Subject: Table-top robot arm with a protective cover

Hello,

We build small automation equipment and sell it from a catalogue to teaching labs and small workshops. They ask for a six-axis robot arm that stands on a table, works beside people and wears a protective cover against dust, glue and spray. We expect to sell 3,000 a year. It is a premium product: accuracy and easy repair come before cost.

The arm must carry 3 kg at a reach of 500 mm and return to a point within ±0.1 mm. Its first three axes turn at 180°/s, the wrist axes at 360°/s. The last axis must turn endlessly, for driving screws. From upright the shoulder needs 100° each way, the elbow 140°, the others 300°. It must notice a bump and stop. If the power fails while it stands still, the loaded tool may sink 15 mm at most. The bare arm must meet IP54.

Tools fit a face to ISO 9409-1-50-4-M6 and an eight-pin M8 socket giving 24 V, 0.6 A. Our benches have four M6 threads and two 5 mm pins, all on a 110 mm circle. Our control box gives 48 V DC, 12 A at most, and an RS-485 bus. Normal work should take about 100 W.

At courses and fairs nothing can be bolted down. There the arm stands on any table, often an uneven one, and must not tip at rest with its 3 kg in any pose. Its stand may take up 460 x 460 mm, cable aside, and the whole may weigh 27 kg, so that two people can carry it. The cover must come off for washing without taking the arm apart.

We are a machine shop, with casting and moulding nearby. Joints are put together by hand at benches, and we can manage only plain flat seams in cloth.

Regards

# The design

## What 3 kg asks of each axis

The upper arm is 243.65 mm between axes and the forearm 213.25. From wrist 1 the tool face lies 85.35 mm out and 81.9 aside, so its longest lever there is √(85.35² + 81.9²) = 118 mm. From the shoulder it is 575 mm.

The payload alone asks 3 × 9.81 × 0.575 = 16.9 N m of the shoulder. The arm's own weight about doubles that. The totals below are estimates until the links are weighed.

| Axis | Holds, N m | Rated / peak, N m | Motor × 100 × 0.7 | Reducer, all day | Motor speed |
|---|---|---|---|---|---|
| Base, shoulder | 0, 35 | 40 / 56 | 0.8 → 56 | 40 | 3,000 rpm |
| Elbow | 17 | 24 / 28 | 0.42 → 29 | 24 | 3,000 rpm |
| Wrists | 4.3 at most | 7 / 12 | 0.1 → 7 | 7.8 | 6,000 rpm |

The wrists reach 12 N m only briefly, at 3.1 A against 1.8 A all day. At full stretch the shoulder has 56 − 35 = 21 N m left for acceleration.

## The main choices

| Choice | Taken | Rejected, and why |
|---|---|---|
| Drives | One in each joint | Motors in the base with belts: the elbow's 17 N m on a 60 mm pulley pulls 570 N, past a base axis that turns 300° each way |
| Reducer | Strain wave, 100 to 1 | Planetary: 3 arc minutes of backlash is 0.5 mm at 575 mm |
| Joint sizes | Three: Ø90, Ø75, Ø64 | One large size: about 1.3 kg more in each wrist joint, 3.9 kg at some 0.5 m, adds 19 N m and takes the shoulder past 40 |
| Wiring | Through hollow joints, twisting | Slip rings throughout: the capsule that fits the 8 mm tube carries 2 A a way, and the power lead needs up to 6.5 |
| Stand | 10 mm steel plate | The same plate in aluminium is 10 kg lighter, but would hold by only 2 N m |
| Cover | Opens down its back | Pull-over: a 65 mm neck would have to stretch at least 1.8 times to pass the elbow joint |

## One joint, built three times

Each joint stacks output, gear, motor, brake, encoders and board on one axis. A port at right angles takes the next link. In the large size a 40 × 65 × 10 crossed roller bearing carries the output. In the base joint it also takes the shoulder's torque as a tilting moment, up to 80 N m when the brake slips. That loads it like an axial force of 4 × 80 / 0.0525 = 6.1 kN, which its supplier must confirm.

The reducer's mesh is the sensitive part, and assembly is by hand. So one turned sleeve carries both the roller bearing and the circular spline. The gear is meshed in it on the bench, then slid over the wave generator as a unit. Cup and spline are then true to each other whatever the housing does.

Eight M4 screws clamp the large output to the bearing's inner ring. At 3.6 N m each pulls about 4.5 kN, and friction bears 8 × 4,500 × 0.15 × 0.0225 = 121 N m against the brake's 80.

Two encoders sit in each joint, one on the motor and one on a tube that brings the output's angle back through the hollow shaft. Nineteen bits at 575 mm is 0.007 mm. Bumps are sensed from phase currents and both encoders. That needs no torque sensor, but gear friction can hide a light touch.

## When the power fails

A spring drops a pin between the six teeth of a star on the motor shaft. The star slips between bronze washers before the gear is overloaded: at 0.8 N m in a large joint, where holding the arm takes 35 / 100 = 0.35. One tooth pitch is 0.6° at the joint. Shoulder, elbow and wrist 1 together let the tool sink 0.0105 × (575 + 332 + 118) = 11 mm, before any slip.

## Wires through turning joints

The cores twist inside the wire tubes on axes 1 to 5. A rubber bush grips them at the output and a padded clamp at the board. Up to a full turn each way falls on 80 to 100 mm of core, so their life must be cycle-tested. The endless sixth axis has a slip ring, enough for the tool's 0.6 A.

Base and shoulder together at peak torque and full speed draw 2 × 56 × 3.14 / 0.7 / 48 = 10.5 A. The power lead is therefore doubled as far as the shoulder, and the controller keeps the total under 12 A.

## A stand that stays put, a cover that comes off

The plate is 440 mm square and weighs 15.2 kg, with levelling feet 207 mm from its centre lines. With payload it resists (26.4 + 3) × 9.81 × 0.207 = 60 N m. The stretched arm asks about 37, counting the tool's sideways offset. In aluminium the plate would resist only (16.4 + 3) × 9.81 × 0.207 = 39. A hand on the stretched arm tips the loose stand with (60 − 37) / (0.575 − 0.207) = 62 N; a 400 mm plate, which resists 49 N m, would tip at (49 − 37) / (0.575 − 0.187) = 31 N.

The shoulder's 56 N m peak can tip the stand. Swinging the upright arm, it also pushes the shoulder back with at least 56 / 0.575 = 97 N, 0.187 m above the table, which makes 56 + 97 × 0.187 = 74 N m against 60. In a power cut the moving shoulder is braked with up to 0.8 × 100 = 80 N m, which can tip it too. So on the loose stand the controller limits speed and acceleration. Push and power-cut tests must set the speed limit and show whether the plate is enough. For full ratings the foot is bolted to a bench.

The plate has a handle at the front and one at the back, since its bare edge can slip from a carrier's fingers.

The cover is three lengths of stretch cloth made from flat panels with plain seams. Hook-and-loop tape closes its whole back. A strap and a cuff hold it at the upper arm and the wrist.

## Pieces at 3,000 arms a year

| Pieces | Material | Process, and what it asks |
|---|---|---|
| Joint housings, elbow link, foot | A356 | Gravity die cast, milled, painted. Housings and link need sand cores for the cable room, which pressure casting would wreck; the housings' barrels are cast 3.5 mm thick |
| Caps | PC-ABS | Moulded; 2° draft |
| Link tubes, collar, bearing and clamp rings, end shields | 6061-T6 | Turned, drilled |
| Output flanges | 7075-T6 | Turned, hard anodised for the seal |
| Tool flange | 6061-T6 | Turned from bar, anodised |
| Motor shafts, hub plates | 42CrMo4 | Turned, ground seats |
| Wire tubes | 304 | Faced, ground |
| Brake stars, friction washers | C45, phosphor bronze | Stamped flat |
| Cable guides, clamps | PA6 | Moulded |
| Gaskets, bands, slide rings | Foam, EPDM, PTFE | Die cut, cut from sleeving, turned |
| Drive boards | FR4 | Reflowed on both sides |
| Base plate, handle | S235, 304 | Laser cut and drilled; bent rod |
| Cover | Stretch fabric | Flat panels, sewn, set over a form |

Motors, reducers, bearings, seals, encoders, solenoids, connectors and levelling feet are bought.

## Building and repair

Each joint is finished on the bench: stator, shaft with brake, end shield, gear unit, board. The arm is then built upward from the foot. Every spigot drops over a pin in its port, which sets its angle, and radial screws hold it. A rubber band covers the screws. The caps go on next and the cover last. Three screws open a cap and give access to board and plugs. A whole joint comes out once its leads are unplugged and unclamped and its radial screws undone.

## The brief, line by line

- **3 kg:** met with its centre at the tool face; the shoulder holds 35 of its rated 40 N m, on the estimated link masses. With it 100 mm beyond, wrist 1 holds 4.3 + 2.4 = 6.7 of 7 and the shoulder 37.4, too near to call until the links are weighed.
- **500 mm reach:** met; 542 mm from shoulder axis to tool axis with the tool pointing down.
- **±0.1 mm:** to be tested.
- **Speeds:** not shown, even with the foot bolted down; 180°/s and 360°/s take all of the large and the wrist motors' rated 3,000 and 6,000 rpm at 48 V, and the cables lose some of that voltage. Speed under load must be worked out, or a faster winding chosen. Missed on the loose stand, where the controller holds the arm back. To the buyer: do slower moves suffice at courses and fairs?
- **Turning range:** met on the bare arm, with up to 160° at the elbow, 360° on the others and an endless last axis. The shoulder gets about 118° from upright before the elbow joint meets the bench. Missed with the cover on: the cloth winds up, so the controller needs narrower limits. Trials must find them; would the buyer accept them for covered work?
- **Stop on a bump:** to be tested, with contact forces measured to ISO/TS 15066 before it works beside people.
- **Sinking under 15 mm:** not shown; 11 mm from the tooth pitch, plus what the pin's fall time and the star's slip add. Without gear friction the slip alone is 0.0105 × (575 × 35 / 45 + 332 × 17 / 26 + 118 × 4.3 / 9.7) = 7.5 mm, which makes 18 mm in all, a miss. The supplier's friction figures must show less, or the star needs more teeth; then it is tested.
- **IP54:** to be tested; a slide ring leaves a 0.1 mm slit at each turning gap, with a lip seal behind it. The spigots and the foot's underside have no seal, and need sealant or gaskets first.
- **Tool face and socket, bench pattern:** met; four M6 on 50 mm, a 31.5 mm recess, an eight-pin M8, and four 6.6 mm holes on 110 mm. The 5 mm pins' seats lie opposite each other, midway between bolts and 6 mm deep; the buyer must confirm that the benches match.
- **48 V supply, bus, 24 V for tools:** to be tested once the boards' circuits are drawn.
- **100 W:** to be tested.
- **No tipping at rest:** met; 60 against about 37 N m.
- **Uneven tables:** to be tested; the plate is tapped right through, so each levelling foot has 10 − 5 = 5 mm of travel with 5 mm of thread still held, half of it each way. In a blind thread it could go in by only 10 − 3 × 0.8 − 7.5 = 0.1 mm.
- **460 × 460 mm:** met; 2 × 207 + 42 = 456 mm over the feet.
- **27 kg:** to be weighed, with cover and arm cable; 26.4 kg estimated, which leaves little for errors in the links' masses.
- **Dust, glue and spray on the cover:** to be tested with the chosen cloth.
- **Washable cover:** met; it comes off with the arm standing.
- **Cost:** not costed.

Weak spots that stay open: travel is limited by the controller alone, with no hard stops. These, or safety-rated limits, must be added before release. Data for encoders and chips need the suppliers' confirmation.

design.py (build123d, millimetres) builds the pieces and their assembly, and ends with product, the parts list, where each made piece names the folder of its shop programs. Its other words: bodies: what moves as one, the first standing still; joins: how the copies of a body hold; joints: a tree, each at 0 in the pose drawn; holds_by: the pair that keeps a setting, or hand, or load; stops: copies that meet at the end of a range; couples: gears, screws, belts and cables; cables: drawn only; order: each copy with the way it comes from, and how far; show: about six seconds of the product at work; slings: cloth or cord fast to two bodies; yearly: how many are made in a year; spec: the ratings, loads, sizes and flows of such a product; drives: what moves each axis; tools: tool points with their payload; unit: two parts of one bought reducer or screw; tolerances: datums, sizes and fits that matter, by piece. Part 1 of 4:

FILE: design.py
"""Six-axis collaborative arm (3 kg, 500 mm) in a red protective cover, on a base plate with four feet."""

import functools
import math
from collections import defaultdict
from dataclasses import dataclass

from build123d import *


# ---------------------------------------------------------------- axes
SHOULDER_HEIGHT = 151.9  # axis 2 above the plate
UPPER_ARM = 243.65  # axis 2 to axis 3
FOREARM = 213.25  # axis 3 to axis 4
FOREARM_STEP = 93  # the forearm steps back from the upper arm
FLANGE_REACH = 81.9  # axis 5 to the tool face
POSE = (31, -9.5, -2, -5, 7, 0)  # axes 1 to 6, counted from upright
RATIO = 100

# ---------------------------------------------------------------- stand
PLATE, PLATE_T, PLATE_TOP, PLATE_CORNER = 440, 10, 35, 2
PLATE_CHAMFER = 0.5  # breaks both cut edges
PAD_D, PAD_H, PAD_AT, PAD_THREAD, PAD_STUD = 42, 8, 207, 5, 7.5  # levelling feet, drawn in the middle of their travel; the plate is tapped right through for them
HANDLE_SPAN, HANDLE_H, HANDLE_D, HANDLE_BEND, HANDLE_Y = 110, 32, 8, 10, 198  # one handle in front, one at the back

# ---------------------------------------------------------------- what all joints share
GAP = 0.5  # each link stands back so far from the plane in which two links part
SLIP, GLUE, BOND = 0.04, 0.05, 0.03  # play on the diameter: of a spigot, of a seat for epoxy, of a seat for retaining compound
LOCATE, GROUND_PLAY = 0.02, 0.01  # play of a close pilot: turned, ground
SHAFT_GRIP, SEAL_GRIP = 0.01, 0.2  # interference: of a bearing on its shaft (k5), of a seal in its bore
PORT_PIN_GRIP = 0.02  # a port's pin holds by its press alone: its hole is reamed so far under size
FRONT_SEAT_BAND, NOSE_BAND = [-LOCATE, 0], [-0.008, 0.001]  # under and over the drawn size, at the motor's front bearing: in the housing (within H7), on the shaft (k5)
SEAL_SEAT_BAND = [-LOCATE, 0.01]  # likewise at the motor seal (within H8)
NIP = 0.2  # stays open behind clamp ring and output flange, so that their screws clamp the roller bearing's rings at any width within the catalogue's 0.12
WALL, BLEND, RIM_SLOPE = 3.5, 3, 10  # cast wall, fillet at the port, slant of the cap's seat
RIB_T, BOSS_D, RIB_ANGLES = 4, 8, (40, 125, 235, 320)  # ribs from the motor's barrel to the outer wall carry the end shield
POST_ANGLES, POST_LOW, POST_HIGH, POST_STUD = (70, 180, 290), 15, 5, 5  # standoffs under and over the board
TUBE_D, TUBE_BORE, SHAFT_BORE = 10, 8, 11  # wire tube, within the motor shaft
BUSH_L, BUSH_HEAD, BUSH_LANE, BUSH_HOLE = 8.5, (11.6, 1.5), 2.2, 1.6  # the bush before it; head: diameter, height; its six holes: radius of their circle, diameter
THIN_W, THIN_RING, MOTOR_SEAL_W, OUTPUT_SEAL_W, LIP = 4, 7, 4, 4, 1  # 67-series bearings: width, outside less bore
REAR_SEAT, REAR_OD, TUBE_BEARING_OD = 15, 21, 15
TRACK_STEP = 0.2  # the motor seal's track is so much smaller than the bearing's seat behind it, so that the inner ring passes it untouched
HOLDER_D, HOLDER_L, HOLDER_FLOOR, HOLDER_PILOT = 24, 8.5, 2, 1  # the cup that holds a wrist's tube seal
HUB_T, HUB_PILOT, CAM_PILOT, CAM_SET, SCREW_FLOOR = 3, 2, 1.5, 0.3, 2
SPLINE_PILOT, SLEEVE_WALL, BOSS_WASHER_T, TUBE_STOP, HEAD_POCKET = 2, 0.9, 2, 1.5, (6.5, 3)  # the sleeve's wall round the circular spline; pocket: diameter, depth
KEY_D, KEY_L, KEY_HOLE, RING_KEY_ANGLE, RING_KEY_DEEP, HUB_KEY_AT = 2, 8, 2.1, 180, 5, 7  # the dowels that clock bearing ring and output flange
PORT_PIN_D, PORT_PIN_L, PORT_PIN_AT, SLOT_W, SLOT_DEEP = 3, 6, 3, 3.1, 5  # a pin in each port clocks the spigot by its slot
BRAKE_SEAT, BRAKE_FLAT, WASHER_D, WASHER_T, SPRING_H, WAVES, NUT_T, NUT_FLATS = 17, 7.7, 24, 1, 1, 3, 2.5, 20
STAR_T, STAR_ROOT, STAR_TIP, STAR_TEETH, STAR_TOOTH = 1.5, 34, 41, 6, 4
PIN_D, PIN_AT, PIN_ANGLE, PIN_STROKE, SOLENOID_D, SOLENOID_H, ARMATURE = 3, 19.5, 97, 2.5, 11, 10.5, (5, 4, 8.5)  # armature: diameter, from, to
SHIELD_T, SHIELD_HUB, NOTCH_W, NOTCH_R, SHIELD_NOTCH, BOARD_NOTCH = 3.7, 27, 22, 3.5, 9.5, 11  # the notches' depths count from the barrel
GUARD_D, GUARD_BORE, GUARD_H = 44, 42, 3.5  # the skirt round a wrist's brake star
MOTOR_RING_D, MOTOR_RING_W, MOTOR_RING_HUB = 22, 3, 3.3  # the motor's encoder ring, under the rear bearing
DISC_D, DISC_T, DISC_LIFT, DISC_HUB_D, DISC_HUB_H = 34, 1.4, 0.5, 12.5, 3  # the output's, over the tube's bearing
MOTOR_HEAD_ANGLE, OUTPUT_HEAD_ANGLE, MOTOR_RIDE, OUTPUT_RIDE = 160, 231, 0.3, 0.2  # the two read heads on the end shield, and their air gaps
HEAD_AT, HEAD_FOOT, HEAD_W, HEAD_NOSE = 16.8, (6, 17, 2.5), 8.4, 5  # radius to a head's middle; its foot; width of the output head's body, of the motor head's nose
HEAD_SCREWS_AT, HEAD_PEGS_AT, HEAD_PEG_L, HEAD_LEAD_Z, WINDOW_D, WINDOW_AT = 6.3, 2.8, 2.5, 6, 8, 12.8
BOARD_T, BOARD_HOLE, CAP_WALL, CAP_DRAFT, CAP_FLOOR, CAP_WASHER_T = 1.6, 13, 2.5, 2, 2, 0.5
GATE_D, GATE_POCKET = 1.6, (5, 8, 0.6)  # the cap's gate, in the middle of its top; the pocket that keeps its vestige off the cloth: floor, mouth, depth
GASKET_T, GASKET_GAP = 3, 2  # closed-cell foam, squeezed by a third when the cap's bosses meet the standoffs
CAP_LIP_T, CAP_LIP_DEEP, CAP_LIP_PLAY, CAP_LIP_ARC = 1.2, 1.5, 0.15, (28, 114)  # the cap's two lips in the housing's bore; their play a side takes the moulding's 0.25 each way on the diameter, and is less than the screws'
GUIDE_BORE, GUIDE_PROUD, GUIDE_DEEP, GUIDE_BEND, GUIDE_PLAY = 7.4, 0.25, 1.5, 4.1, 0.2  # the trumpet in the board's hole; the power plugs slide in over it, and past its bosses
LUG_D, LUG_BOSS, LUG_AT, LUG_ANGLES, LUG_PILOT = 3.4, 4.4, 7.9, (45, 225), 1.8  # its two lugs, and the slip ring's, stand in notches of that hole
CLAMP_D, CLAMP_EAR, CLAMP_PAD_T, CLAMP_Z, CLAMP_T = 15, 6, 1.5, 3, 2  # the clamp on the lugs' bosses presses the cores a quarter of its pad's thickness into it
BAND_STEP, BAND_T, BAND_UNDER, SLIDE_W, O_CORD, O_GROOVE = 1, 2, 1.3, 1.9, 1, (0.75, 1.3)
POWER_CORE_D, WRIST_CORE_D = 1.5, 1.1  # single PTFE cores: AWG 20, 0.62 mm2, for the rail and the motors of axes 1 to 3; AWG 24, 0.24 mm2, for the wrists' motors
SIGNAL_LEAD_D, THIN_LEAD_D, ARM_CABLE_D = 1.6, 1.2, 9
LEAD_BEND, THIN_BEND, TUBE_LANE, TUBE_PLUG_AT, PLUG_L, WIRE_H, CLAMPED_H = 5, 4, 2, 8.2, 2, 1.5, 1.1
TUBE_SWING, LOOP_R, FOOT_LOOP = 220, 16, (22, 11)  # slack: the cores' lay swings out so many degrees in a wire tube, and back; the loop in the tool flange; that in the foot, by length and radius
CONNECTORS = {"Motor": (4, 2), "Power": (2, 2), "Outlet": (6, 2), "Signal": (5, 1.2), "Feed": (4, 1.2), "Tool": (3, 1.2), "Brake": (2, 1.2)}  # ways, pitch; all but the motor's plug and the outlet's pass a wire tube
OUTLET_WAYS = {("power", "red"): 5, ("power", "black"): 3, ("second power", "black"): 1, ("second power", "red"): -1}  # the cores' places across the outlet's plug; its last two ways stay empty
SOCKET_SIZES = {2: (7.5, 2, 4), 1.2: (4.5, 1.55, 1.8)}  # by pitch: length, height, width beside the ways (Molex Pico-Lock, Pico-EZmate)
HEAD_SOCKETS = {"Motor head": (6, 124), "Output head": (5, OUTPUT_HEAD_ANGLE)}  # ways, angle: they hang under the board's rim, where the housing's is low
HEAD_PITCH, HEAD_SOCKET_IN, HEAD_PLUG_H = 0.8, 2.9, 3.9  # JST SUR, top entry
BRAKE_LEAD_ANGLE, BRAKE_NOTCH = 149, 4
PITCH = {2: 0.4, 2.5: 0.45, 3: 0.5, 4: 0.7, 5: 0.8, 6: 1, 10: 0.75, 12: 1, 16: 1.5, 17: 1}  # M10 to M17 are fine threads
CLEARANCE = {2: 2.4, 2.5: 2.9, 3: 3.4, 4: 4.5, 5: 5.5, 6: 6.6}
CAP_HEAD = {2: (3.8, 1.5), 2.5: (4.5, 2), 3: (5.5, 2.5), 4: (7, 3), 5: (8.5, 4), 6: (10, 5)}  # ISO 4762: head, key; in the joints grade 12.9, with thread locker
# Screws into aluminium are drawn to 0.6 (M2.5), 1.1 (M3) and 2.4 N m (M4), under half of what their threads bear as cast; into steel to 1, 1.9, 3.6 and 7 N m (M5).
# The caps' screws go in without thread locker, which crazes PC-ABS, and are drawn to 0.1 N m.
SUNK_HEAD, SUNK = {3: (6.72, 2), 4: (8.96, 2.5)}, 0.24  # ISO 10642: head, key; how far it lies under the face


@dataclass(frozen=True)
class Joint:
    """One size of joint. z runs from the gap at its output into the housing, and the port for the next link points along +x."""

    name: str
    d: float  # barrel
    port_z: float  # gap to the port's axis
    port: float  # axis to the gap at the port
    front: float  # the housing's front face
    rim: float  # the middle of the cap's slanted seat
    top: float  # the cap's flat top
    crown: float  # the cap's edge radius
    bore: float  # port bore and output spigot
    spigot: tuple  # its length, wall and disc
    radial: tuple  # screws through the port: thread, length, number, distance from the gap
    band_w: float
    clamp: tuple  # ring before the output bearing: thickness, bolt circle, thread, screw length
    roller: tuple  # crossed roller bearing: bore, outside, width, rollers' circle
    seal: tuple  # output seal: shaft, outside
    gear: int  # strain wave size
    spline: tuple  # circular spline: outside, width, bolt circle, screws
    cup: tuple  # flexspline: length below the circular spline, boss diameter, boss thickness, bore, bolt circle, screws, their thread and length
    output: tuple  # the output flange's screws, between the flexspline's: bolt circle, thread, length
    cam: tuple  # the wave generator's screws: bolt circle, thread, length
    nose: float  # the motor shaft at its front bearing
    tube_seal: tuple  # the seal between that shaft and the wire tube: outside, width
    motor: tuple  # outside, stack, overhang of the windings, stator bore, air gap, rotor bore, bare rim
    slots: tuple  # stator slots, rotor poles
    spring: tuple  # the brake's wave spring: sheet, nested turns, how far it is squeezed, newtons then

    port_place = property(lambda j: Pos(j.port, 0, j.port_z) * Rot(0, 90, 0))
    rim_plane = property(lambda j: Plane(Pos(0, 0, j.rim) * Rot(0, -RIM_SLOPE, 0)))
    step_d = property(lambda j: j.d - 2 * BAND_STEP)
    band_d = property(lambda j: j.step_d - BAND_UNDER + 2 * BAND_T)
    front_seat = property(lambda j: round(j.nose + THIN_RING + LOCATE, 2))  # the thin bearing is pressed on its shaft and only bonded here, so that it keeps its play
    track = property(lambda j: j.nose - TRACK_STEP)
    has_holder = property(lambda j: j.tube_seal[0] > j.nose)  # where the shaft's nose is too thin to take the tube seal
    guard_h = property(lambda j: GUARD_H if j.motor[0] < GUARD_D else 0)  # where the motor's leads begin under the brake star
    step_w = property(lambda j: j.band_w + 1)
    floor = property(lambda j: GAP + j.spigot[0])
    gear_room = property(lambda j: j.spline[0] + 2 * SLEEVE_WALL)
    gear_wall = property(lambda j: j.spline[0] + 2 * WALL + 2)
    rear_bore = property(lambda j: j.d - 6)
    cap_bore = property(lambda j: j.rear_bore + 0.5)
    post_r = property(lambda j: j.d / 2 - 7.5)
    rib_r = property(lambda j: j.d / 2 - 6.75)
    board_d = property(lambda j: j.d - 9)
    way_r = property(lambda j: j.d / 2 - 6)
    pitch_d = property(lambda j: j.gear * 2.54)
    z_roller = property(lambda j: GAP + j.clamp[0])
    z_output_seal = property(lambda j: j.z_roller - OUTPUT_SEAL_W)
    z_hub = property(lambda j: j.z_roller + j.roller[2])
    z_plate = property(lambda j: j.z_roller + HUB_PILOT + NIP)
    z_tube = property(lambda j: j.z_plate + TUBE_STOP)
    z_boss = property(lambda j: j.z_hub + HUB_T)
    z_washer = property(lambda j: j.z_boss + j.cup[2])
    z_heads = property(lambda j: j.z_washer + BOSS_WASHER_T)
    z_spline = property(lambda j: j.z_boss + j.cup[0])
    z_web = property(lambda j: j.z_spline + j.spline[1])
    z_nose = property(lambda j: j.z_web - CAM_SET - CAM_PILOT)
    z_cam_screws = property(lambda j: j.z_spline + (HOLDER_PILOT - HOLDER_FLOOR) * j.has_holder)
    z_holder = property(lambda j: j.z_spline + HOLDER_PILOT - HOLDER_L)
    z_tube_seal = property(lambda j: (j.z_holder if j.has_holder else j.z_nose) + j.tube_seal[1] + 0.2)  # the floor of its seat
    z_seal = property(lambda j: j.z_web + 0.6)
    z_bearing = property(lambda j: j.z_seal + MOTOR_SEAL_W + LIP)
    z_stack = property(lambda j: j.z_bearing + THIN_W + 1 + j.motor[2])
    z_barrel = property(lambda j: j.z_stack + j.motor[1])
    z_brake = property(lambda j: j.z_barrel + j.motor[2] - 1.5)
    z_star = property(lambda j: j.z_brake + 2 * WASHER_T + SPRING_H)
    z_deck = property(lambda j: j.z_star + STAR_T + WASHER_T)
    z_ring = property(lambda j: j.z_deck + NUT_T + 0.7)
    z_rear = property(lambda j: j.z_ring + MOTOR_RING_HUB)
    z_tail = property(lambda j: j.z_rear + THIN_W)
    z_guide = property(lambda j: j.z_tail + 0.9)
    z_encoder = property(lambda j: j.z_guide + THIN_W)
    z_shield = property(lambda j: j.z_deck + SHIELD_T)
    z_board = property(lambda j: j.z_shield + POST_LOW)
    z_top = property(lambda j: j.z_board + BOARD_T)
    z_post = property(lambda j: j.z_top + POST_HIGH)


LARGE = Joint("Large", d=90, port_z=62, port=58, front=13, rim=102, top=122, crown=13, bore=80, spigot=(12, 7, 3.6), radial=(4, 10, 8, 6.5), band_w=10.5,
              clamp=(6, 80, 4, 16), roller=(40, 65, 10, 52.5), seal=(50, 58), gear=20, spline=(70, 7.5, 62, 12), cup=(21.3, 32, 3, 16, 24, 8, 5, 12),
              output=(33, 4, 16), cam=(22, 3, 10), nose=30, tube_seal=(14, 3), motor=(60, 18, 4.5, 43, 0.6, 33, 1.8), slots=(18, 20), spring=(0.4, 2, 0.44, 210))
MEDIUM = Joint("Medium", d=75, port_z=50, port=48, front=11, rim=92, top=114, crown=10, bore=65, spigot=(10, 6, 2.8), radial=(3, 8, 8, 5.2), band_w=8,
               clamp=(5, 67, 3, 14), roller=(30, 55, 10, 42.1), seal=(37, 47), gear=17, spline=(60, 6.5, 54, 12), cup=(21.4, 27.2, 3, 12, 19, 6, 5, 12),
               output=(24, 3, 14), cam=(19.5, 2.5, 10), nose=25, tube_seal=(14, 3), motor=(50, 14, 4, 35, 0.6, 26, 1.6), slots=(18, 20), spring=(0.4, 1, 0.45, 110))
SMALL = Joint("Small", d=64, port_z=43, port=42.35, front=9.5, rim=78.5, top=101, crown=9, bore=55, spigot=(10, 5, 2.8), radial=(3, 8, 6, 5.2), band_w=8,
              clamp=(4.5, 57, 2.5, 12), roller=(25, 41, 8, 33), seal=(30, 37), gear=14, spline=(50, 6, 44, 6), cup=(18.5, 23, 2.4, 12, 17, 6, 3, 10),
              output=(20.4, 2.5, 12), cam=(15.5, 2, 10), nose=20, tube_seal=(22, 4), motor=(40, 8, 3.6, 26.5, 0.4, 19, 1.5), slots=(12, 14), spring=(0.28, 1, 0.45, 37))
JOINTS = (LARGE, LARGE, MEDIUM, SMALL, SMALL, SMALL)
CLAMP_SCREWS, CAM_SCREWS, SPLINE_SCREW, SHIELD_SCREW = 8, 4, 14, 10

# ---------------------------------------------------------------- links
FOOT_D, FOOT_RIM, FOOT_PCD, FOOT_PINS, FOOT_PIN_D, DOWEL_L = 128, 9, 110, 55, 5, 10
FOOT_PIN_DEEP, FOOT_SLOT_L = 6, 7.5  # one dowel stands in a hole, the other in a slot
FOOT_H = SHOULDER_HEIGHT - LARGE.port_z
INLET_Z, INLET_Y, INLET_W = 16, 57, 24  # the arm cable's connector, at the back of the foot
COLLAR_H, LINK_TUBE_WALL = 22, 5
LINK_IN, LINK_OUT = FOREARM_STEP - MEDIUM.port_z, 58  # the elbow link: from where its axes cross to its two gaps
UPPER_TUBE = UPPER_ARM - LARGE.port - COLLAR_H - MEDIUM.port + 2 * MEDIUM.floor
FOREARM_TUBE = FOREARM - LINK_OUT - SMALL.port + 2 * SMALL.floor
FLANGE_D, FLANGE_PCD, FLANGE_RECESS, FLANGE_PIN, FLANGE_DEEP = 63, 50, 31.5, 6, 6.2  # ISO 9409-1-50-4-M6
FLANGE_H = FLANGE_REACH - SMALL.port_z
FLANGE_ROOM, FLANGE_FLOOR, TOOL_SOCKET_Z, TOOL_SOCKET_X = 45, 28, -22.5, 28
TOOL_SOCKET_FLATS, SPOT_FACE = 13, 20  # the spot face takes a socket spanner, 19 across
TOOL_BOARD_D, TOOL_BOARD_FLAT, TOOL_POST_R, TOOL_BOARD_Z = 44, 12, 18.5, POST_HIGH - FLANGE_FLOOR

# ---------------------------------------------------------------- where the joints stand
FOOT_PLACE = Pos(0, 0, PLATE_TOP)
JOINT_TURN = FOOT_PLACE * Rot(0, 0, POSE[0])
LINK_OUTLET = Pos(LINK_OUT, 0, 0) * Rot(0, 90, 0)
OUTPUT = [FOOT_PLACE * Pos(0, 0, FOOT_H)]
HOUSING = [OUTPUT[0] * Rot(0, 0, POSE[0] - 90)]
OUTPUT += [HOUSING[0] * LARGE.port_place]
HOUSING += [OUTPUT[1] * Rot(0, 0, 180 - POSE[1])]
COLLAR_PLACE = HOUSING[1] * LARGE.port_place
UPPER_PLACE = COLLAR_PLACE * Pos(0, 0, COLLAR_H - MEDIUM.floor)
HOUSING += [HOUSING[1] * Pos(UPPER_ARM, 0, LARGE.port_z - MEDIUM.port_z) * Rot(0, 0, 180)]
OUTPUT += [HOUSING[2] * Rot(0, 0, 180 - POSE[2])]
LINK_PLACE = OUTPUT[2] * Pos(0, 0, -LINK_IN)
FOREARM_PLACE = LINK_PLACE * LINK_OUTLET * Pos(0, 0, -SMALL.floor)
HOUSING += [LINK_PLACE * Pos(FOREARM, 0, SMALL.port_z) * Rot(0, 180, 0)]
OUTPUT += [HOUSING[3] * Rot(0, 0, 180 + POSE[3])]
HOUSING += [OUTPUT[3] * SMALL.port_place.inverse()]
OUTPUT += [HOUSING[4] * Rot(0, 0, 90 - POSE[4])]
HOUSING += [OUTPUT[4] * SMALL.port_place.inverse()]
OUTPUT += [HOUSING[5] * Rot(0, 0, 90 + POSE[5])]
UP, DOWN = (Align.CENTER, Align.CENTER, Align.MIN), (Align.CENTER, Align.CENTER, Align.MAX)


# ---------------------------------------------------------------- sections and holes
def half_outline(outside, inside=None):
    """(r, z) round half a section, from two lists of (diameter, z) or (diameter, z, chamfer) that both run up the axis."""
    inside = inside or [(0, outside[0][1]), (0, outside[-1][1])]
    corners, points = [(p[0] / 2, p[1], p[2] if len(p) > 2 else 0) for p in [*outside, *inside[::-1]]], []
    for k, (r, z, cut) in enumerate(corners):
        for other in (corners[k - 1], corners[(k + 1) % len(corners)])[: 2 if cut else 1]:
            share = cut and cut / math.dist((r, z), other[:2])
            points.append((r + (other[0] - r) * share, z + (other[1] - z) * share))
    return [p for k, p in enumerate(points) if math.dist(p, points[k - 1]) > 1e-6]


def half_section(outside, inside=None):
    return Face(Wire.make_polygon([(r, 0, z) for r, z in half_outline(outside, inside)]))


def ring_section(outer, inner, z0, z1, cut=0):
    return half_section([(outer, z0, cut), (outer, z1, cut)], [(inner, z0), (inner, z1)] if inner else None)


def polar(r, angle):
    return r * math.cos(math.radians(angle)), r * math.sin(math.radians(angle))


def spaced(count, first=None):
    return [(180 / count if first is None else first) + 360 * k / count for k in range(count)]


def circle_of(pcd, z, angles, facing=1):
    """Places on a bolt circle, with their z out of a face that looks up (1) or down (-1)."""
    return [Pos(*polar(pcd / 2, a), z) * Rot(0, 0 if facing > 0 else 180, 0) for a in angles]


def radial_places(j, d, z=None):
    """Places of a port's screws on a diameter, with their z outward."""
    return [Rot(0, 0, a) * Pos(d / 2, 0, -j.radial[3] if z is None else z) * Rot(0, 90, 0) for a in spaced(j.radial[2])]


@dataclass
class Holes:
    """Like holes, each running down the z of its place. A blind thread is drilled three pitches deeper, a blind reamed hole 1 mm, or by run_out."""

    places: list
    d: float
    depth: float
    kind: str = "drilled"  # or "tapped", "reamed"
    through: bool = False
    counterbore: tuple = None  # diameter, depth
    countersink: float = None
    run_out: float = None

    core_d = property(lambda h: round(h.d - PITCH[h.d], 2 if h.d < 4 else 1) if h.kind == "tapped" else round(h.d - 0.2, 1) if h.kind == "reamed" else h.d)
    usual_run_out = property(lambda h: 0 if h.through or h.kind == "drilled" else 3 * PITCH[h.d] if h.kind == "tapped" else 1)
    drill_depth = property(lambda h: h.depth + (h.usual_run_out if h.run_out is None else h.run_out))

    def section(self):
        steps = [(self.d, -self.depth), (self.d, 0)]
        if self.drill_depth > self.depth:
            steps[:0] = [(self.core_d, -self.drill_depth), (self.core_d, -self.depth)]
        if self.counterbore:
            steps[-1:] = [(self.d, -self.counterbore[1]), (self.counterbore[0], -self.counterbore[1]), (self.counterbore[0], 0)]
        if self.countersink:
            steps[-1:] = [(self.d, (self.d - self.countersink) / 2), (self.countersink + 1.2, 0.6)]
        elif self.through:
            steps[-1] = (steps[-1][0], 0.6)
        return half_section(steps)

    def solids(self):
        one = Solid.revolve(self.section(), 360, Axis.Z)
        return [place * one for place in self.places]


def all_of(holes):
    return [solid for some in holes for solid in some.solids()]


def port_outline(j):
    """The room of a port: its bore, with a lead-in, down to the shoulder on which the spigot stops."""
    return [(j.bore, -j.floor), (j.bore, -GAP - 0.5), (j.bore + 1, -GAP), (j.bore + 1, 1)]


def band_seat(j):
    return ring_section(j.d + 12, j.step_d, -GAP - j.step_w, 1)


def port_holes(j, at=Location()):
    m = j.radial[0]
    return Holes([at * p for p in radial_places(j, j.step_d)], CLEARANCE[m], (j.step_d - j.bore) / 2 + 0.5, through=True, countersink=SUNK_HEAD[m][0] + 2 * SUNK)


def port_pin_hole(j, at=Location()):
    return Holes([at * Pos(j.step_d / 2, 0, PORT_PIN_AT - j.floor) * Rot(0, 90, 0)], PORT_PIN_D - PORT_PIN_GRIP, (j.step_d - j.bore) / 2 + 0.5, "reamed", through=True)


def spigot_slot(j, z=None, angle=0):
    """Where the slot for a port's pin crosses the wall, in a spigot's end face."""
    return Rot(0, 0, angle) * Pos((j.bore - j.spigot[1]) / 2, 0, -j.floor if z is None else z)


def spigot_holes(j, z=None, wall=None):
    return Holes(radial_places(j, j.bore, z), j.radial[0], (wall or j.spigot[1]) + 0.3, "tapped", through=True)


# ---------------------------------------------------------------- cover
CLOTH, EASE = 0.8, 1.2  # the cloth's thickness; its least room over a joint
STRAP_AT, STRAP_W, STRAP_T = 115, 25, 1.5  # along the upper arm, from axis 2
CUFF_W, CUFF_T = 9, 1.5
TAB_WRAP, TAB_TURN, TAB_CORNER, CUFF_TAB_WRAP, CUFF_TURN, CUFF_TAB_CORNER = 150, 195, 6, 50, 20, 2  # the hook tapes that lap over the ends of strap and cuff
SEAM_AT, HEM_ROW, CREASE, SLIT = 40, 3, 0.4, 0.04  # in steps between points: the skirt's front seam, the top of its hem, the width of the seam's crease, and of the opening
SLEEVE_SEAMS, HOOD_SEAMS = (33, 47), (20, 60)  # flat seams between their panels, counted likewise
BINDING_T, SEAM_ALLOWANCE, STITCH = 0.6, 10, (0.6, 0.15)  # the tape that is folded round the hem; the furrow of the cuff's stitching: width, depth
CLOSURE_W, CLOSURE_T = 20, 1.2  # the cover opens down its whole back, and hook-and-loop tape closes it there
HEM_SLOPE, HEM_LIFT = 10, 14.5  # the hem lies on the plate in front, and rises to the back, where the cable leaves
AROUND, ROW_STEP = 80, 5  # points round a section; between sections


def round_row(place, z, r):
    """A round section about the z axis of a place."""
    seen = JOINT_TURN.inverse() * place
    (x, y, h), (ax, _, az) = (seen * Pos(0, 0, z)).position, Plane(seen).z_dir * math.copysign(r, z)
    return (x - az, h + ax, x + az, h - ax, y - r, y + r, y, 2, 2)


STRAP_Z = STRAP_AT - LARGE.port  # from the collar's gap
SLEEVE_R, SKIRT_R, CUFF_R = MEDIUM.bore / 2 + 0.1, MEDIUM.bore / 2 + 0.1 + CLOTH, FLANGE_D / 2 + EASE
STRAP_D, CUFF_D, STRAP_WRAP = 2 * (SKIRT_R + CLOTH), 2 * (CUFF_R + CLOTH), 359
# Sections through the cloth, with the shoulder toward -y: left x and z, right x and z, front y, back y, y of the widest line, fullness in front and behind
SKIRT_ROWS = (
    (-68, -8, 77, -8, -82, 73, 0, 1.8, 2), (-69, 8, 79, 8, -88, 73, 0, 1.7, 2), (-69, 25, 80, 25, -102, 72, -5, 1.7, 2), (-66, 45, 72, 45, -128, 64, -20, 1.7, 2),
    (-65, 65, 65, 65, -152, 55, -40, 1.7, 2.2), (-62, 84, 61, 86, -166, 50, -55, 1.9, 2.4), (-57, 103, 58, 107, -172, 48, -65, 2.4, 2.7),
    (-52, 125, 55, 131, -176, 47, -68, 3, 3), (-51, 148, 55, 156, -177, 47, -68, 3.3, 3.2), (-51, 172, 52, 181, -175, 47, -68, 3, 3.2),
    (-53, 193, 46, 200, -169, 45, -65, 2.6, 3), (-52, 208, 38, 216, -165, 32, -68, 2.5, 2.7), (-52, 219, 32, 229, -163, -8, -88, 2.3, 2.2),
    (-52, 228, 27, 238, -160, -52, -108, 2.1, 2), (-50, 235, 21, 246, -156, -82, -119, 2, 2),
    *(round_row(COLLAR_PLACE, STRAP_Z + z, SKIRT_R) for z in (-21, 0, 24)))
SLEEVE_ROWS = (
    *(round_row(COLLAR_PLACE, STRAP_Z + z, SLEEVE_R) for z in (-24, 0, 21)),
    (-58, 290, 13, 302, -155, -76, -117, 2, 2), (-59, 304, 11, 316, -158, -57, -112, 2.1, 2), (-63, 324, 7, 335, -161, -31, -105, 2.2, 2.1),
    (-70, 343, 4, 355, -165, -7, -100, 2.3, 2.3), (-75, 362, 2, 376, -171, 7, -95, 2.8, 2.7), (-78, 385, -2, 398, -174, 12, -90, 3.2, 3),
    (-77, 407, -7, 420, -171, 11, -85, 2.9, 2.8), (-76, 423, -14, 434, -150, 9, -65, 2.2, 2.4), (-79, 436, -19, 447, -126, 8, -48, 2, 2.2),
    (-84, 455, -22, 467, -108, 8, -38, 1.9, 2), (-94, 478, -26, 492, -100, 8, -36, 1.8, 2), (-99, 503, -30, 516, -100, 9, -36, 1.8, 2),
    (-101, 522, -31, 534, -106, 11, -40, 1.9, 2), (-102, 533, -29, 543, -117, 13, -50, 2.2, 2.1), (-103, 540, -24, 549, -136, 15, -72, 2.6, 2.3),
    (-104, 553, -23, 564, -146, 19, -88, 2.8, 2.5), (-108, 572, -29, 589, -147, 27, -88, 2.7, 2.8), (-114, 593, -39, 612, -147, 30, -88, 2.6, 3),
    (-125, 619, -49, 633, -147, 26, -92, 2.5, 2.8), (-133, 634, -53, 644, -148, 14, -102, 2.3, 2.4), (-141, 643, -54, 650, -149, -6, -110, 2.2, 2),
    (-165, 649, -53, 654, -150, -28, -115, 2.3, 1.8), (-174, 672, -52, 657, -150, -52, -117, 2.5, 2), (-165, 698, -51, 660, -149, -68, -117, 2.5, 2.3),
    (-136, 715, -49, 662, -147, -75, -114, 2.3, 2.3), (-100, 730, -45, 665, -145, -76, -111, 2.1, 2.1), (-70, 731, -39, 668, -141, -73, -107, 2, 2),
    *(round_row(OUTPUT[5], z - FLANGE_H, CUFF_R) for z in (11, 0, -10)))
# Folds: from x and z, to x and z, height, half width; they run on round the back
SKIRT_FOLDS = (
    (-7, 238, 41, 174, 6, 5), (0, 238, 44, 203, 6, 5), (33, 221, 24, 238, 4, 4), (43, 204, 30, 232, 4, 4), (-55, 232, -40, 232, 5, 4),
    (-53, 211, -28, 236, 6, 5), (-22, 232, -43, 168, 4, 5), (-58, 85, -16, 104, 7, 5), (-14, 104, -7, 16, 8, 6), (56, 105, 24, 70, 5, 5),
    (-49, 186, -40, 126, -3, 5), (-13, 236, 6, 112, -2, 4), (-24, 137, 24, 150, 4, 5), (-38, 150, -22, 180, 3, 5), (-20, 182, 14, 187, 3, 5),
    (16, 185, 38, 160, 3, 5), (38, 156, 26, 122, 3, 5), (22, 120, -14, 116, 3, 5), (-18, 118, -38, 146, 3, 5))
SLEEVE_FOLDS = (
    (-60, 727, -134, 677, 3.5, 5), (-63, 714, -126, 656, 6, 5), (-87, 676, -124, 636, -3, 4), (-101, 724, -145, 682, 3, 5), (-150, 698, -142, 653, -3, 4),
    (-53, 706, -80, 672, 2, 5), (-58, 644, -76, 595, 4, 5), (-58, 630, -62, 589, 3, 4), (-52, 628, -32, 576, 3, 4), (-48, 545, -30, 548, 7, 10),
    (-61, 483, -24, 445, 8, 5), (-53, 524, -61, 479, 6, 5), (-92, 548, -88, 480, 9, 9), (-73, 520, -66, 466, -4, 5), (-76, 436, -52, 441, 4, 4),
    (-77, 421, -61, 426, 3, 4), (-45, 440, -21, 443, 5, 4), (-48, 458, -42, 434, 3, 4), (-13, 386, -3, 370, 3, 4), (-16, 372, 0, 348, 4, 4),
    (-22, 357, 3, 328, 4, 4), (-31, 355, -8, 313, 6, 5), (-5, 313, 12, 311, 20, 6), (-50, 348, -29, 296, 3, 5), (-60, 334, -45, 294, -2, 4))
SIDE_FOLDS = (  # the same on the flanks, by y and z
    (-140, 215, 30, 60, 4, 8), (-110, 225, 35, 150, 3, 7), (-150, 130, -20, 30, 4, 8), (-100, 310, -10, 385, 3, 7), (-135, 320, -70, 410, 3, 7),
    (-110, 425, -5, 500, 4, 7), (-90, 470, 0, 545, 3, 7), (-125, 555, -20, 610, 3, 7), (-130, 600, -50, 635, 2, 6))


def barrels():
    """What presses on the cloth from inside, as (one end, other end, radius, edge radius)."""
    seen = JOINT_TURN.inverse()
    rods = [(HOUSING[k], -j.crown, j.top, j.d / 2, j.crown) for k, j in enumerate(JOINTS)]
    rods += [(HOUSING[k] * j.port_place, -j.port, 8, j.d / 2, 1) for k, j in enumerate(JOINTS)]
    rods += [(FOOT_PLACE, 0, FOOT_RIM + 2, FOOT_D / 2, 2), (FOOT_PLACE, 0, 30, 52, 4), (FOOT_PLACE, 0, FOOT_H, LARGE.d / 2, 1), (COLLAR_PLACE, -2, 10, LARGE.d / 2, 6), (COLLAR_PLACE, 0, COLLAR_H, MEDIUM.d / 2, 1),
             (LINK_PLACE, -MEDIUM.d / 2, LINK_IN, MEDIUM.d / 2, 20), (LINK_PLACE * LINK_OUTLET, -LINK_OUT, 0, SMALL.d / 2 + 1, 1), (FOREARM_PLACE, 0, FOREARM_TUBE, SMALL.bore / 2, 1),
             (OUTPUT[5], -2 * FLANGE_H, 0, FLANGE_D / 2, 1)]
    return [(tuple((seen * at * Pos(0, 0, a)).position), tuple((seen * at * Pos(0, 0, b)).position), r, edge) for at, a, b, r, edge in rods]


def along(p, a, b):
    """How far p lies along the line from a to b and off it, and that line's length."""
    length = math.dist(a, b)
    run = sum((p[i] - a[i]) * (b[i] - a[i]) for i in range(3)) / length
    return run, math.sqrt(max(math.dist(p, a) ** 2 - run * run, 0)), length


def clear_of(p, rods):
    gaps = []
    for a, b, r, edge in rods:
        run, off, length = along(p, a, b)
        u, v = off - r + edge, abs(run - length / 2) - length / 2 + edge
        gaps.append(min(max(u, v), 0) + math.hypot(max(u, 0), max(v, 0)) - edge)
    return min(gaps, default=EASE)


def cloth_section(xl, zl, xr, zr, front, back, mid, full_front, full_back):
    """Points at even steps round one section, from the back by the left side."""
    fine = []
    for k in range(361):
        s, c = math.sin(math.radians(k)), math.cos(math.radians(k))
        power = 2 / (full_back if c > 0 else full_front)
        across = 0.5 - math.copysign(abs(s) ** power, s) / 2
        fine.append((xl + (xr - xl) * across, mid + abs(c) ** power * ((back if c > 0 else front) - mid), zl + (zr - zl) * across))
    return evenly(fine, AROUND + 1)[:-1]


def evenly(points, count, steps=None):
    """So many points at even steps along a chain of points."""
    steps = steps or [math.dist(a, b) for a, b in zip(points, points[1:])]
    out, k, passed = [], 0, 0
    for i in range(count):
        run = sum(steps) * i / (count - 1)
        while k < len(steps) - 1 and passed + steps[k] < run:
            k, passed = k + 1, passed + steps[k]
        out.append(tuple(u + (v - u) * (run - passed) / steps[k] for u, v in zip(points[k], points[k + 1])))
    return out


def normals(grid):
    out = []
    for i, ring in enumerate(grid):
        below, above = grid[max(i - 1, 0)], grid[min(i + 1, len(grid) - 1)]
        ways = [([q - p for p, q in zip(ring[k - 1], ring[(k + 1) % AROUND])], [q - p for p, q in zip(below[k], above[k])]) for k in range(AROUND)]
        cross = [(u[1] * v[2] - u[2] * v[1], u[2] * v[0] - u[0] * v[2], u[0] * v[1] - u[1] * v[0]) for u, v in ways]
        out.append([tuple(c / math.hypot(*n) for c in n) for n in cross])
    return out


def lifted(grid, heights):
    return [[tuple(c + h * d for c, d in zip(p, n)) for p, n, h in zip(*rings)] for rings in zip(grid, normals(grid), heights)]


def blurred(values):
    last = len(values) - 1
    return [[(2 * row[k] + row[k - 1] + row[(k + 1) % AROUND] + values[max(i - 1, 0)][k] + values[min(i + 1, last)][k]) / 6 for k in range(AROUND)] for i, row in enumerate(values)]


def plain_cloth(rows):
    steps = [(math.dist(a[:2], b[:2]) + math.dist(a[2:4], b[2:4])) / 2 + (abs(a[4] - b[4]) + abs(a[5] - b[5])) / 5 for a, b in zip(rows, rows[1:])]
    rows = evenly(rows, round(sum(steps) / ROW_STEP) + 1, steps)
    for _ in range(2):
        rows = [rows[0], *(tuple((a + 2 * b + c) / 4 for a, b, c in zip(*three)) for three in zip(rows, rows[1:], rows[2:])), rows[-1]]
    return [cloth_section(*row) for row in rows]


def fold_height(u, z, folds):
    total = 0
    for u0, z0, u1, z1, height, width in folds:
        run, off, length = along((u, 0, z), (u0, 0, z0), (u1, 0, z1))
        if -width < run < length + width and off < 3 * width:
            total += height * math.sin(math.pi * (run + width) / (length + 2 * width)) ** 0.7 * math.exp(-((off / width) ** 2))
    return total


def tented(grid, rods):
    """The cloth, lifted where a joint presses on it and sloping away from there."""
    needed = []
    for ring, ways in zip(grid, normals(grid)):
        needed.append([])
        for p, n in zip(ring, ways):
            near, out = [rod for rod in rods if clear_of(p, [rod]) < 3 * EASE], 0
            for _ in range(6):
                out += max(EASE - clear_of([c + out * d for c, d in zip(p, n)], near), 0)
            needed[-1].append(out)
    tent = needed
    for _ in range(10):
        tent = [[max(a, b) for a, b in zip(*pair)] for pair in zip(needed, blurred(tent))]
    return lifted(grid, blurred(tent))


@functools.cache
def draped(rows, folds):
    """The cloth's inner face: its sections and folds, over the joints."""
    grid = plain_cloth(rows)
    heights = [[fold_height(x, z, folds) * (0.5 + 0.5 * n[1] ** 2) + fold_height(y, z + x / 6, SIDE_FOLDS) * n[0] ** 2 for (x, y, z), n in zip(*ring)] for ring in zip(grid, normals(grid))]
    return tented(tented(lifted(grid, heights), barrels()), barrels())


def in_fours(sections):
    """Lofts are made through four sections at a time; one long loft would ripple."""
    return [sections[k:k + 4] for k in range(0, len(sections) - 1, 3)]


STRAP_PLACE = COLLAR_PLACE * Pos(0, 0, STRAP_Z)
SKIRT_PLACE = FOOT_PLACE * Pos(0, 0, HEM_LIFT) * Rot(HEM_SLOPE, 0, 0)  # the hem lies on its z = 0
SLEEVE_PLACE = HOUSING[5] * Pos(0, 0, -FLANGE_H)  # the cuff's mouth lies on its z = 0, and x runs down the arm
SKIRT_H = (SKIRT_PLACE.inverse() * STRAP_PLACE * Pos(0, 0, 4)).position.Z  # both end under the strap
SLEEVE_L = (SLEEVE_PLACE.inverse() * STRAP_PLACE * Pos(0, 0, -7)).position.X
HOOD_L, TAPE_W, TAPE_GAP = 186, 16, 0.15  # the seam round the forearm, and the tape that backs it


def trimmed(grid, start, end, count):
    """So many sections between two planes, each given as the axis that it is square to and its place on that axis."""
    columns = []
    for column in zip(*grid):
        cross = lambda axis, at, rows: next(i + (at - column[i][axis]) / (column[i + 1][axis] - column[i][axis]) for i in rows if (column[i][axis] - at) * (column[i + 1][axis] - at) <= 0)
        first, last = cross(*start, range(len(grid) - 1)), cross(*end, range(len(grid) - 2, -1, -1))
        spots = [first + (last - first) * i / count for i in range(count + 1)]
        columns.append([tuple(u + (v - u) * (s % 1) for u, v in zip(column[int(s)], column[int(s) + 1])) for s in spots])
    return list(zip(*columns))


def cloth_faces(place, rows, folds, start, end, count, levels=(0, CLOTH)):
    """Sections through the inner and the outer face of a length of cover, seen from its place."""
    turn, inner = Plane(place.inverse() * JOINT_TURN), draped(rows, folds)
    o, x, y, z = (tuple(v) for v in (turn.origin, turn.x_dir, turn.y_dir, turn.z_dir))
    inner = [[tuple(o[i] + p[0] * x[i] + p[1] * y[i] + p[2] * z[i] for i in range(3)) for p in ring] for ring in inner]
    return [trimmed(lifted(inner, [[level] * AROUND] * len(inner)), start, end, count) for level in levels]


def skirt_faces(*levels):
    return cloth_faces(SKIRT_PLACE, SKIRT_ROWS, SKIRT_FOLDS, (2, 0), (2, SKIRT_H), 66, *levels)


def sleeve_faces(*levels):
    return cloth_faces(SLEEVE_PLACE, SLEEVE_ROWS, SLEEVE_FOLDS, (0, SLEEVE_L), (0, HOOD_L), 51, *levels)


def hood_faces(*levels):
    return cloth_faces(SLEEVE_PLACE, SLEEVE_ROWS, SLEEVE_FOLDS, (0, HOOD_L), (2, 0), 69, *levels)


def seam_tape_faces():
    return cloth_faces(SLEEVE_PLACE, SLEEVE_ROWS, SLEEVE_FOLDS, (0, HOOD_L + TAPE_W / 2), (0, HOOD_L - TAPE_W / 2), 6, (-TAPE_GAP - CLOTH, -TAPE_GAP))


def between(a, b, share=0.5):
    return Vector(a) + (Vector(b) - Vector(a)) * share


def panel_edge(ring, start, end):
    """Along a section, between two places that are counted in its points."""
    slope = lambda k: (Vector(ring[(k + 1) % AROUND]) - Vector(ring[k - 1])) / 2
    first, last = round(start), round(end)
    points = [Vector(ring[first]) + slope(first) * (start - first), *ring[first + 1:last], Vector(ring[last % AROUND]) + slope(last) * (end - last)]
    return Edge.make_spline(points, tangents=[slope(first), slope(last)], parameters=[start, *range(first + 1, last), end], scale=False)


def cloth_wire(inner, outer, seamed):
    """Round the cut edge of one section: open at the back, and in the skirt creased outside by the front seam."""
    inside, outside = (panel_edge(ring, SLIT / 2, AROUND - SLIT / 2) for ring in (inner, outer))
    panels = [outside]
    if seamed:
        left, right = panel_edge(outer, SLIT / 2, SEAM_AT - CREASE / 2), panel_edge(outer, SEAM_AT + CREASE / 2, AROUND - SLIT / 2)
        root = between(inner[SEAM_AT], outer[SEAM_AT])
        panels = [left, Edge.make_line(left @ 1, root), Edge.make_line(root, right @ 0), right]
    return Wire([*panels, Edge.make_line(outside @ 1, inside @ 1), inside, Edge.make_line(inside @ 0, outside @ 0)])


def cloth(faces, seamed=False):
    """A length of cover, one cloth thick, lofted through its sections and closed at its two edges."""
    spans = in_fours([cloth_wire(inner, outer, seamed) for inner, outer in zip(*faces)])
    return Solid(Shell([*(face for span in spans for face in Shell.make_loft(span).faces()), Face(spans[0][0]), Face(spans[-1][-1])])).fix()


def across_slit(ring):
    """Five points over the tape's width, about the back of a section."""
    sides = []
    for chain in (ring[:9], [ring[0], *ring[:-9:-1]]):
        line = Wire.make_polygon(chain, close=False)
        sides.append([line.position_at(share * CLOSURE_W, PositionMode.LENGTH) for share in (0.25, 0.5)])
    return [*sides[0][::-1], ring[0], *sides[1]]


def closure(faces_of, rows):
    """The hook-and-loop tape along some rows of a length of cover: its two halves, one sewn to each edge, are drawn as one"""
    under, over = ([Edge.make_spline(across_slit(ring), parameters=list(range(5))) for ring in grid[rows]] for grid in faces_of((CLOTH + TAPE_GAP, CLOTH + TAPE_GAP + CLOSURE_T)))
    wires = [Wire([a, Edge.make_line(a @ 1, b @ 1), b, Edge.make_line(b @ 0, a @ 0)]) for a, b in zip(under, over)]
    ends = [Face.make_surface_from_curves(under[k], over[k]) for k in (0, -1)]
    with BuildPart() as tape:
        add(Solid(Shell([*(face for span in in_fours(wires) for face in Shell.make_loft(span).faces()), *ends])).fix(), clean=False)
    return tape.part


# Each length is cut as flat panels and sewn, and its folds are slack cloth. It is drawn as it hangs, in one skin, and is set over a form of that shape
def make_skirt():
    with BuildPart() as skirt:
        add(cloth(skirt_faces(), seamed=True), clean=False)
    return skirt.part


def make_skirt_hem():
    """A binding, folded round the skirt's cut edge and stitched through, from one side of the closure to the other."""
    inner, outer = skirt_faces()

    def edge(row, level, drop=0):
        return panel_edge([between(p, q, level / CLOTH) - Vector(0, 0, drop) for p, q in zip(inner[row], outer[row])], 2, AROUND - 2)

    def skin(sections):
        return Shell.make_loft([Wire([one]) for one in sections]).face()

    levels = (-TAPE_GAP - BINDING_T, -TAPE_GAP, CLOTH + TAPE_GAP, CLOTH + TAPE_GAP + BINDING_T)
    legs = [[edge(row, level) for row in range(HEM_ROW + 1)] for level in levels]
    fold = [*(leg[0] for leg in legs), *(edge(0, level, TAPE_GAP + BINDING_T) for level in levels[2:0:-1])]
    sides = [skin(leg) for leg in legs]
    faces = [*sides, *(skin([fold[k - 1], fold[k]]) for k in (0, 2, 4, 5)), *(skin([legs[k][-1], legs[k + 1][-1]]) for k in (0, 2))]
    for end in (0, 1):
        cut = [side.edges().sort_by(SortBy.LENGTH)[:2].sort_by_distance(fold[0] @ end)[0] for side in sides]
        faces += [Face(Wire.make_polygon([one @ end for one in fold])), *(Face.make_surface_from_curves(*cut[k:k + 2]) for k in (0, 2))]
    with BuildPart() as hem:
        add(Solid(Shell(faces)).fix(), clean=False)
    return hem.part


def make_sleeve():
    with BuildPart() as sleeve:
        add(cloth(sleeve_faces()), clean=False)
    return sleeve.part


def make_hood():
    with BuildPart() as hood:
        add(cloth(hood_faces()), clean=False)
    return hood.part


def make_seam_tape():
    with BuildPart() as tape:
        add(cloth(seam_tape_faces()), clean=False)
    return tape.part


def make_skirt_closure():
    return closure(skirt_faces, slice(0, -6))


def make_sleeve_closure():
    return closure(sleeve_faces, slice(3, None))


def make_hood_closure():
    return closure(hood_faces, slice(0, -6))


def round_tape(inside_d, width, thickness, wrap, corner=0):
    with BuildPart() as tape:
        revolve(ring_section(inside_d + 2 * thickness, inside_d, 0, width), Axis.Z, wrap)
        if corner:
            fillet(tape.edges().filter_by(GeomType.LINE).filter_by(lambda edge: edge.length < width / 2), corner)
    return tape.part


def make_strap():
    return round_tape(STRAP_D, STRAP_W, STRAP_T, STRAP_WRAP)


def make_strap_tab():
    """The hook tape that laps over the strap's two ends."""
    return round_tape(STRAP_D + 2 * STRAP_T, STRAP_W, STRAP_T, TAB_WRAP, TAB_CORNER)


def make_cuff():
    """On show it stands at the tool face, clear of the turning flange. For work it is pushed back past the tool socket, and its tab draws it tight on the housing of wrist 3."""
    tape, outside, (width, depth) = round_tape(CUFF_D, CUFF_W, CUFF_T, STRAP_WRAP), CUFF_D + 2 * CUFF_T, STITCH
    with BuildPart() as cuff:
        add(tape)
        revolve(ring_section(outside + 1, outside - 2 * depth, CUFF_W / 3, CUFF_W / 3 + width), Axis.Z, mode=Mode.SUBTRACT)
    return cuff.part


def make_cuff_tab():
    return round_tape(CUFF_D + 2 * CUFF_T, CUFF_W, CUFF_T, CUFF_TAB_WRAP, CUFF_TAB_CORNER)

# ---------------------------------------------------------------- joint housing
def housing_outside(j, stock=0):
    """Barrel and port, blended, with stock on their ends."""
    with BuildPart() as tee:
        revolve(ring_section(j.d, 0, j.front - 8, j.rim + 16), Axis.Z)
        with BuildSketch(Plane.YZ):
            with Locations((0, j.port_z)):
                Circle(j.d / 2 - 0.5)
        extrude(amount=j.port - GAP + stock)
        fillet([e for e in tee.edges() if e.geom_type not in (GeomType.CIRCLE, GeomType.LINE)], BLEND)
        split(bisect_by=Plane.XY.offset(j.front - stock))
        split(bisect_by=j.rim_plane.offset(stock), keep=Keep.BOTTOM)
    return tee.part


def housing_jacket(j):
    """The cast room round the motor's barrel and in the port, which is also the cable way, less the ribs."""
    outer, barrel = j.d - 2 * WALL, j.motor[0] + 2 * WALL
    with BuildPart() as room:
        revolve(ring_section(outer, 0, j.z_web + 6, j.rim + 20), Axis.Z)
        with BuildSketch(Plane.YZ):
            with Locations((0, j.port_z)):
                Circle(j.bore / 2 - 2.5)
        extrude(amount=j.port + 20)
        revolve(half_section([(j.gear_wall, 0), (j.gear_wall, j.z_web + 2), (barrel, j.z_web + 10), (barrel, j.z_barrel + 0.5)]), Axis.Z, mode=Mode.SUBTRACT)
        with BuildSketch(Plane.XY.offset(j.z_web)):
            for angle in RIB_ANGLES:
                with Locations(Rot(0, 0, angle) * Pos(j.d / 2 - 2, 0)):
                    Rectangle(j.d / 2 - 2 - j.motor[0] / 2 - 1.5, RIB_T, align=(Align.MAX, Align.CENTER))
                with Locations(polar(j.rib_r, angle)):
                    Circle(BOSS_D / 2)
        extrude(amount=j.z_deck - j.z_web + 1.5, mode=Mode.SUBTRACT)
    return room.part


def housing_bores(j):
    """The machined room, from the front face to the cap's seat."""
    seat, stator = j.front_seat, j.motor[0] + GLUE
    ribs = max(stator + 2, GUARD_D + 0.6)
    return [(j.gear_room + 1.2, j.front - 1), (j.gear_room + 1.2, j.front), (j.gear_room, j.front + 0.6), (j.gear_room, j.z_seal),
            (seat, j.z_seal, 0.3), (seat, j.z_bearing - LIP), (seat - 2.4, j.z_bearing - LIP), (seat - 2.4, j.z_bearing),
            (seat, j.z_bearing), (seat, j.z_bearing + THIN_W, 0.3), (stator - 1.4, j.z_bearing + THIN_W), (stator - 1.4, j.z_stack), (stator, j.z_stack), (stator, j.z_barrel - 0.5),
            (stator + 1, j.z_barrel), (ribs, j.z_barrel), (ribs, j.z_deck), (j.rear_bore, j.z_deck), (j.rear_bore, j.z_deck + 2), (j.cap_bore, j.z_deck + 2), (j.cap_bore, j.rim + 20)]


def spline_circle(j, z, facing=1):
    return circle_of(j.spline[2], z, spaced(j.spline[3]), facing)


def housing_holes(j):
    _, pcd, m, length = j.clamp
    return {"clamp": Holes(circle_of(pcd, j.front, spaced(CLAMP_SCREWS), -1), m, clamp_seat(j) + length - j.front + 1.1, "tapped"),
            "key": Holes(circle_of(pcd, j.front, [RING_KEY_ANGLE], -1), KEY_D, RING_KEY_DEEP, "reamed"),
            "heads": Holes(spline_circle(j, j.z_seal, -1), *HEAD_POCKET),
            "shield": Holes(circle_of(2 * j.rib_r, j.z_deck, RIB_ANGLES), 3, SHIELD_SCREW - SHIELD_T + 1, "tapped"),
            "port": port_holes(j, j.port_place), "pin": port_pin_hole(j, j.port_place)}


@functools.cache
def make_housing(j):
    outside, jacket, port = housing_outside(j), housing_jacket(j), Plane(j.port_place)
    with BuildPart() as housing:
        add(outside)
        add(jacket, mode=Mode.SUBTRACT)
        revolve(half_section(housing_bores(j)), Axis.Z, mode=Mode.SUBTRACT)
        revolve([port * half_section(port_outline(j)), port * band_seat(j)], Axis(port.origin, port.z_dir), mode=Mode.SUBTRACT)
        add(all_of(housing_holes(j).values()), mode=Mode.SUBTRACT)
    return housing.part


def cap_body(j, wall=0):
    """The solid within the cap's outer face, or within a face so much further in."""
    low, slope, (floor, mouth, deep) = j.rim - 14, math.tan(math.radians(CAP_DRAFT)), GATE_POCKET
    with BuildPart() as body:
        revolve(half_section([(j.d - 2 * wall + 2 * slope * (j.rim - low) - 0.4, low), (j.d - 2 * wall - 2 * slope * (j.top - wall - j.rim) - 0.4, j.top - wall)]), Axis.Z)
        fillet(body.edges().sort_by(Axis.Z)[-1], j.crown - wall)
        with Locations((0, 0, j.top - wall)):
            Cone(floor / 2, mouth / 2, deep, align=DOWN, mode=Mode.SUBTRACT)
    return body.part


def cap_bosses(j):
    with BuildPart() as bosses:
        with Locations(*circle_of(2 * j.post_r, j.z_post, POST_ANGLES)):
            Cone(4.3, 4.3 + 0.03 * (j.top - j.z_post), j.top - j.z_post, align=UP)
    return bosses.part


def cap_wells(j):
    """The screws' holes and the wells for their heads."""
    floor = j.z_post + CAP_FLOOR
    one = Solid.revolve(half_section([(CLEARANCE[2.5], j.z_post), (CLEARANCE[2.5] + 0.1, floor), (5.2, floor), (5.5, j.top + 1)]), 360, Axis.Z)
    return [place * one for place in circle_of(2 * j.post_r, 0, POST_ANGLES)]


def cap_lips(j, outside, above, below=None):
    """Two arcs, drafted on all sides, from the lips' inner face out to a diameter, over or between heights above the housing's rim."""
    inside, draft = j.cap_bore - 2 * (CAP_LIP_PLAY + CAP_LIP_T), 0.01
    face = lambda d, way: [(d + 2 * way * draft * (z - j.rim - GASKET_GAP), z) for z in (j.rim - 6, j.top)]
    with BuildPart() as lips:
        revolve(half_section(face(outside, 1), face(inside, -1)), Axis.Z)
        for angle, side in zip(CAP_LIP_ARC, (90, -90)):
            split(bisect_by=Plane((0, 0, j.rim), z_dir=(*polar(1, angle + side), 2 * draft)))
        split(bisect_by=j.rim_plane.offset(above))
        if below:
            split(bisect_by=j.rim_plane.offset(below), keep=Keep.BOTTOM)
        mirror(about=Plane.XZ)
    return lips.part


def cap_room(j):
    return cap_body(j, CAP_WALL) - cap_bosses(j) - cap_lips(j, j.d, GASKET_GAP - 1)


@functools.cache
def make_cap(j):
    """Its lips take a knock from the side into the housing."""
    lip_d = j.cap_bore - 2 * CAP_LIP_PLAY
    outside, room, lips = cap_body(j), cap_room(j), cap_lips(j, lip_d, -CAP_LIP_DEEP, GASKET_GAP)
    with BuildPart() as cap:
        add(outside)
        add(room, mode=Mode.SUBTRACT)
        split(bisect_by=j.rim_plane.offset(GASKET_GAP))
        add(lips)
        tips = cap.faces().filter_by(j.rim_plane).group_by(Axis(j.rim_plane.location))[0]
        chamfer([tip.edges().sort_by(SortBy.LENGTH)[-1] for tip in tips], 0.3)
        add(cap_wells(j), mode=Mode.SUBTRACT)
        with Locations((0, 0, j.top)):
            Cylinder(GATE_D / 2, GATE_POCKET[2], align=DOWN)  # the gate's vestige, at its tallest
    return cap.part


def gasket_radii(j):
    stretch = 1 / math.cos(math.radians(RIM_SLOPE))
    return [(r * stretch, r) for r in (j.d / 2 + 0.3, j.d / 2 - 2.8)]


@functools.cache
def make_cap_gasket(j):
    """Self-adhesive, on the housing's rim. Drawn at its free thickness, into the cap."""
    outer, inner = gasket_radii(j)
    with BuildPart() as gasket:
        with BuildSketch():
            Ellipse(*outer)
            Ellipse(*inner, mode=Mode.SUBTRACT)
        extrude(amount=GASKET_T)
    return gasket.part


# ---------------------------------------------------------------- turned pieces of a joint
@dataclass
class Turned:
    """A turned piece: (diameter, z, chamfer) up its outside and its inside, grooves as (diameter, from, to), holes, and the places of slots."""

    outside: list
    inside: list
    holes: tuple = ()
    grooves: tuple = ()
    slots: tuple = ()


def turned(form):
    with BuildPart() as piece:
        revolve(half_section(form.outside, form.inside), Axis.Z)
        for d, z0, z1 in form.grooves:
            revolve(ring_section(d + 10, d, z0, z1), Axis.Z, mode=Mode.SUBTRACT)
        if form.holes:
            add(all_of(form.holes), mode=Mode.SUBTRACT)
        for place in form.slots:
            with Locations(place):
                Box(2 * SLOT_DEEP, SLOT_W, 2 * SLOT_DEEP, mode=Mode.SUBTRACT)
    return piece.part


def clamp_seat(j):
    """Where the heads of the clamp ring's screws bear."""
    return GAP + j.clamp[2] + 0.2


def clamp_ring_form(j):
    """Holds the output seal, and draws the crossed roller bearing's outer ring into its seat."""
    back, m, seal, seat = j.z_roller + 1 - NIP, j.clamp[2], j.seal[1], j.roller[1] + GLUE
    return Turned([(j.d, GAP, 0.3), (j.d, back, 0.3)],
                  [(seal - 3, GAP), (seal - 3, j.z_output_seal), (seal, j.z_output_seal), (seal, j.z_roller, 0.3), (seat, j.z_roller), (seat, back, 0.3)],
                  [Holes(circle_of(j.clamp[1], GAP, spaced(CLAMP_SCREWS), -1), CLEARANCE[m], back - GAP, through=True, counterbore=(CAP_HEAD[m][0] + 0.5, clamp_seat(j) - GAP))])


def o_ring_z(j):
    return j.front + 2.8


def bearing_ring_form(j):
    """A sleeve that carries the crossed roller bearing at one end and the circular spline at the other, so that the housing has no part in centring the mesh."""
    front, back, sleeve, lip = j.z_roller + 1, j.z_spline + SPLINE_PILOT, j.gear_room - LOCATE, math.ceil(j.roller[3] + 3.5)
    room = [(math.ceil(j.pitch_d + 2), z) for z in (j.z_hub + 2, j.z_spline)]
    middle = [(lip, j.z_hub + 2), *room] if room[0][0] > lip else [(lip, j.z_spline)]
    return Turned([(j.d, front, 0.3), (j.d, j.front, 0.3), (sleeve, j.front), (sleeve, back, 0.3)],
                  [(j.roller[1], front, 0.4), (j.roller[1], j.z_hub), (lip, j.z_hub), *middle, (j.spline[0], j.z_spline), (j.spline[0], back, 0.3)],
                  [Holes(circle_of(j.clamp[1], front, spaced(CLAMP_SCREWS), -1), CLEARANCE[j.clamp[2]], j.front - front, through=True),
                   Holes(circle_of(j.clamp[1], front, [RING_KEY_ANGLE], -1), KEY_HOLE, j.front - front, through=True),
                   Holes(spline_circle(j, j.z_spline), 3, SPLINE_SCREW - j.spline[1] + 1, "tapped")],
                  [(j.gear_room - 2 * O_GROOVE[0], o_ring_z(j) - O_GROOVE[1] / 2, o_ring_z(j) + O_GROOVE[1] / 2)])
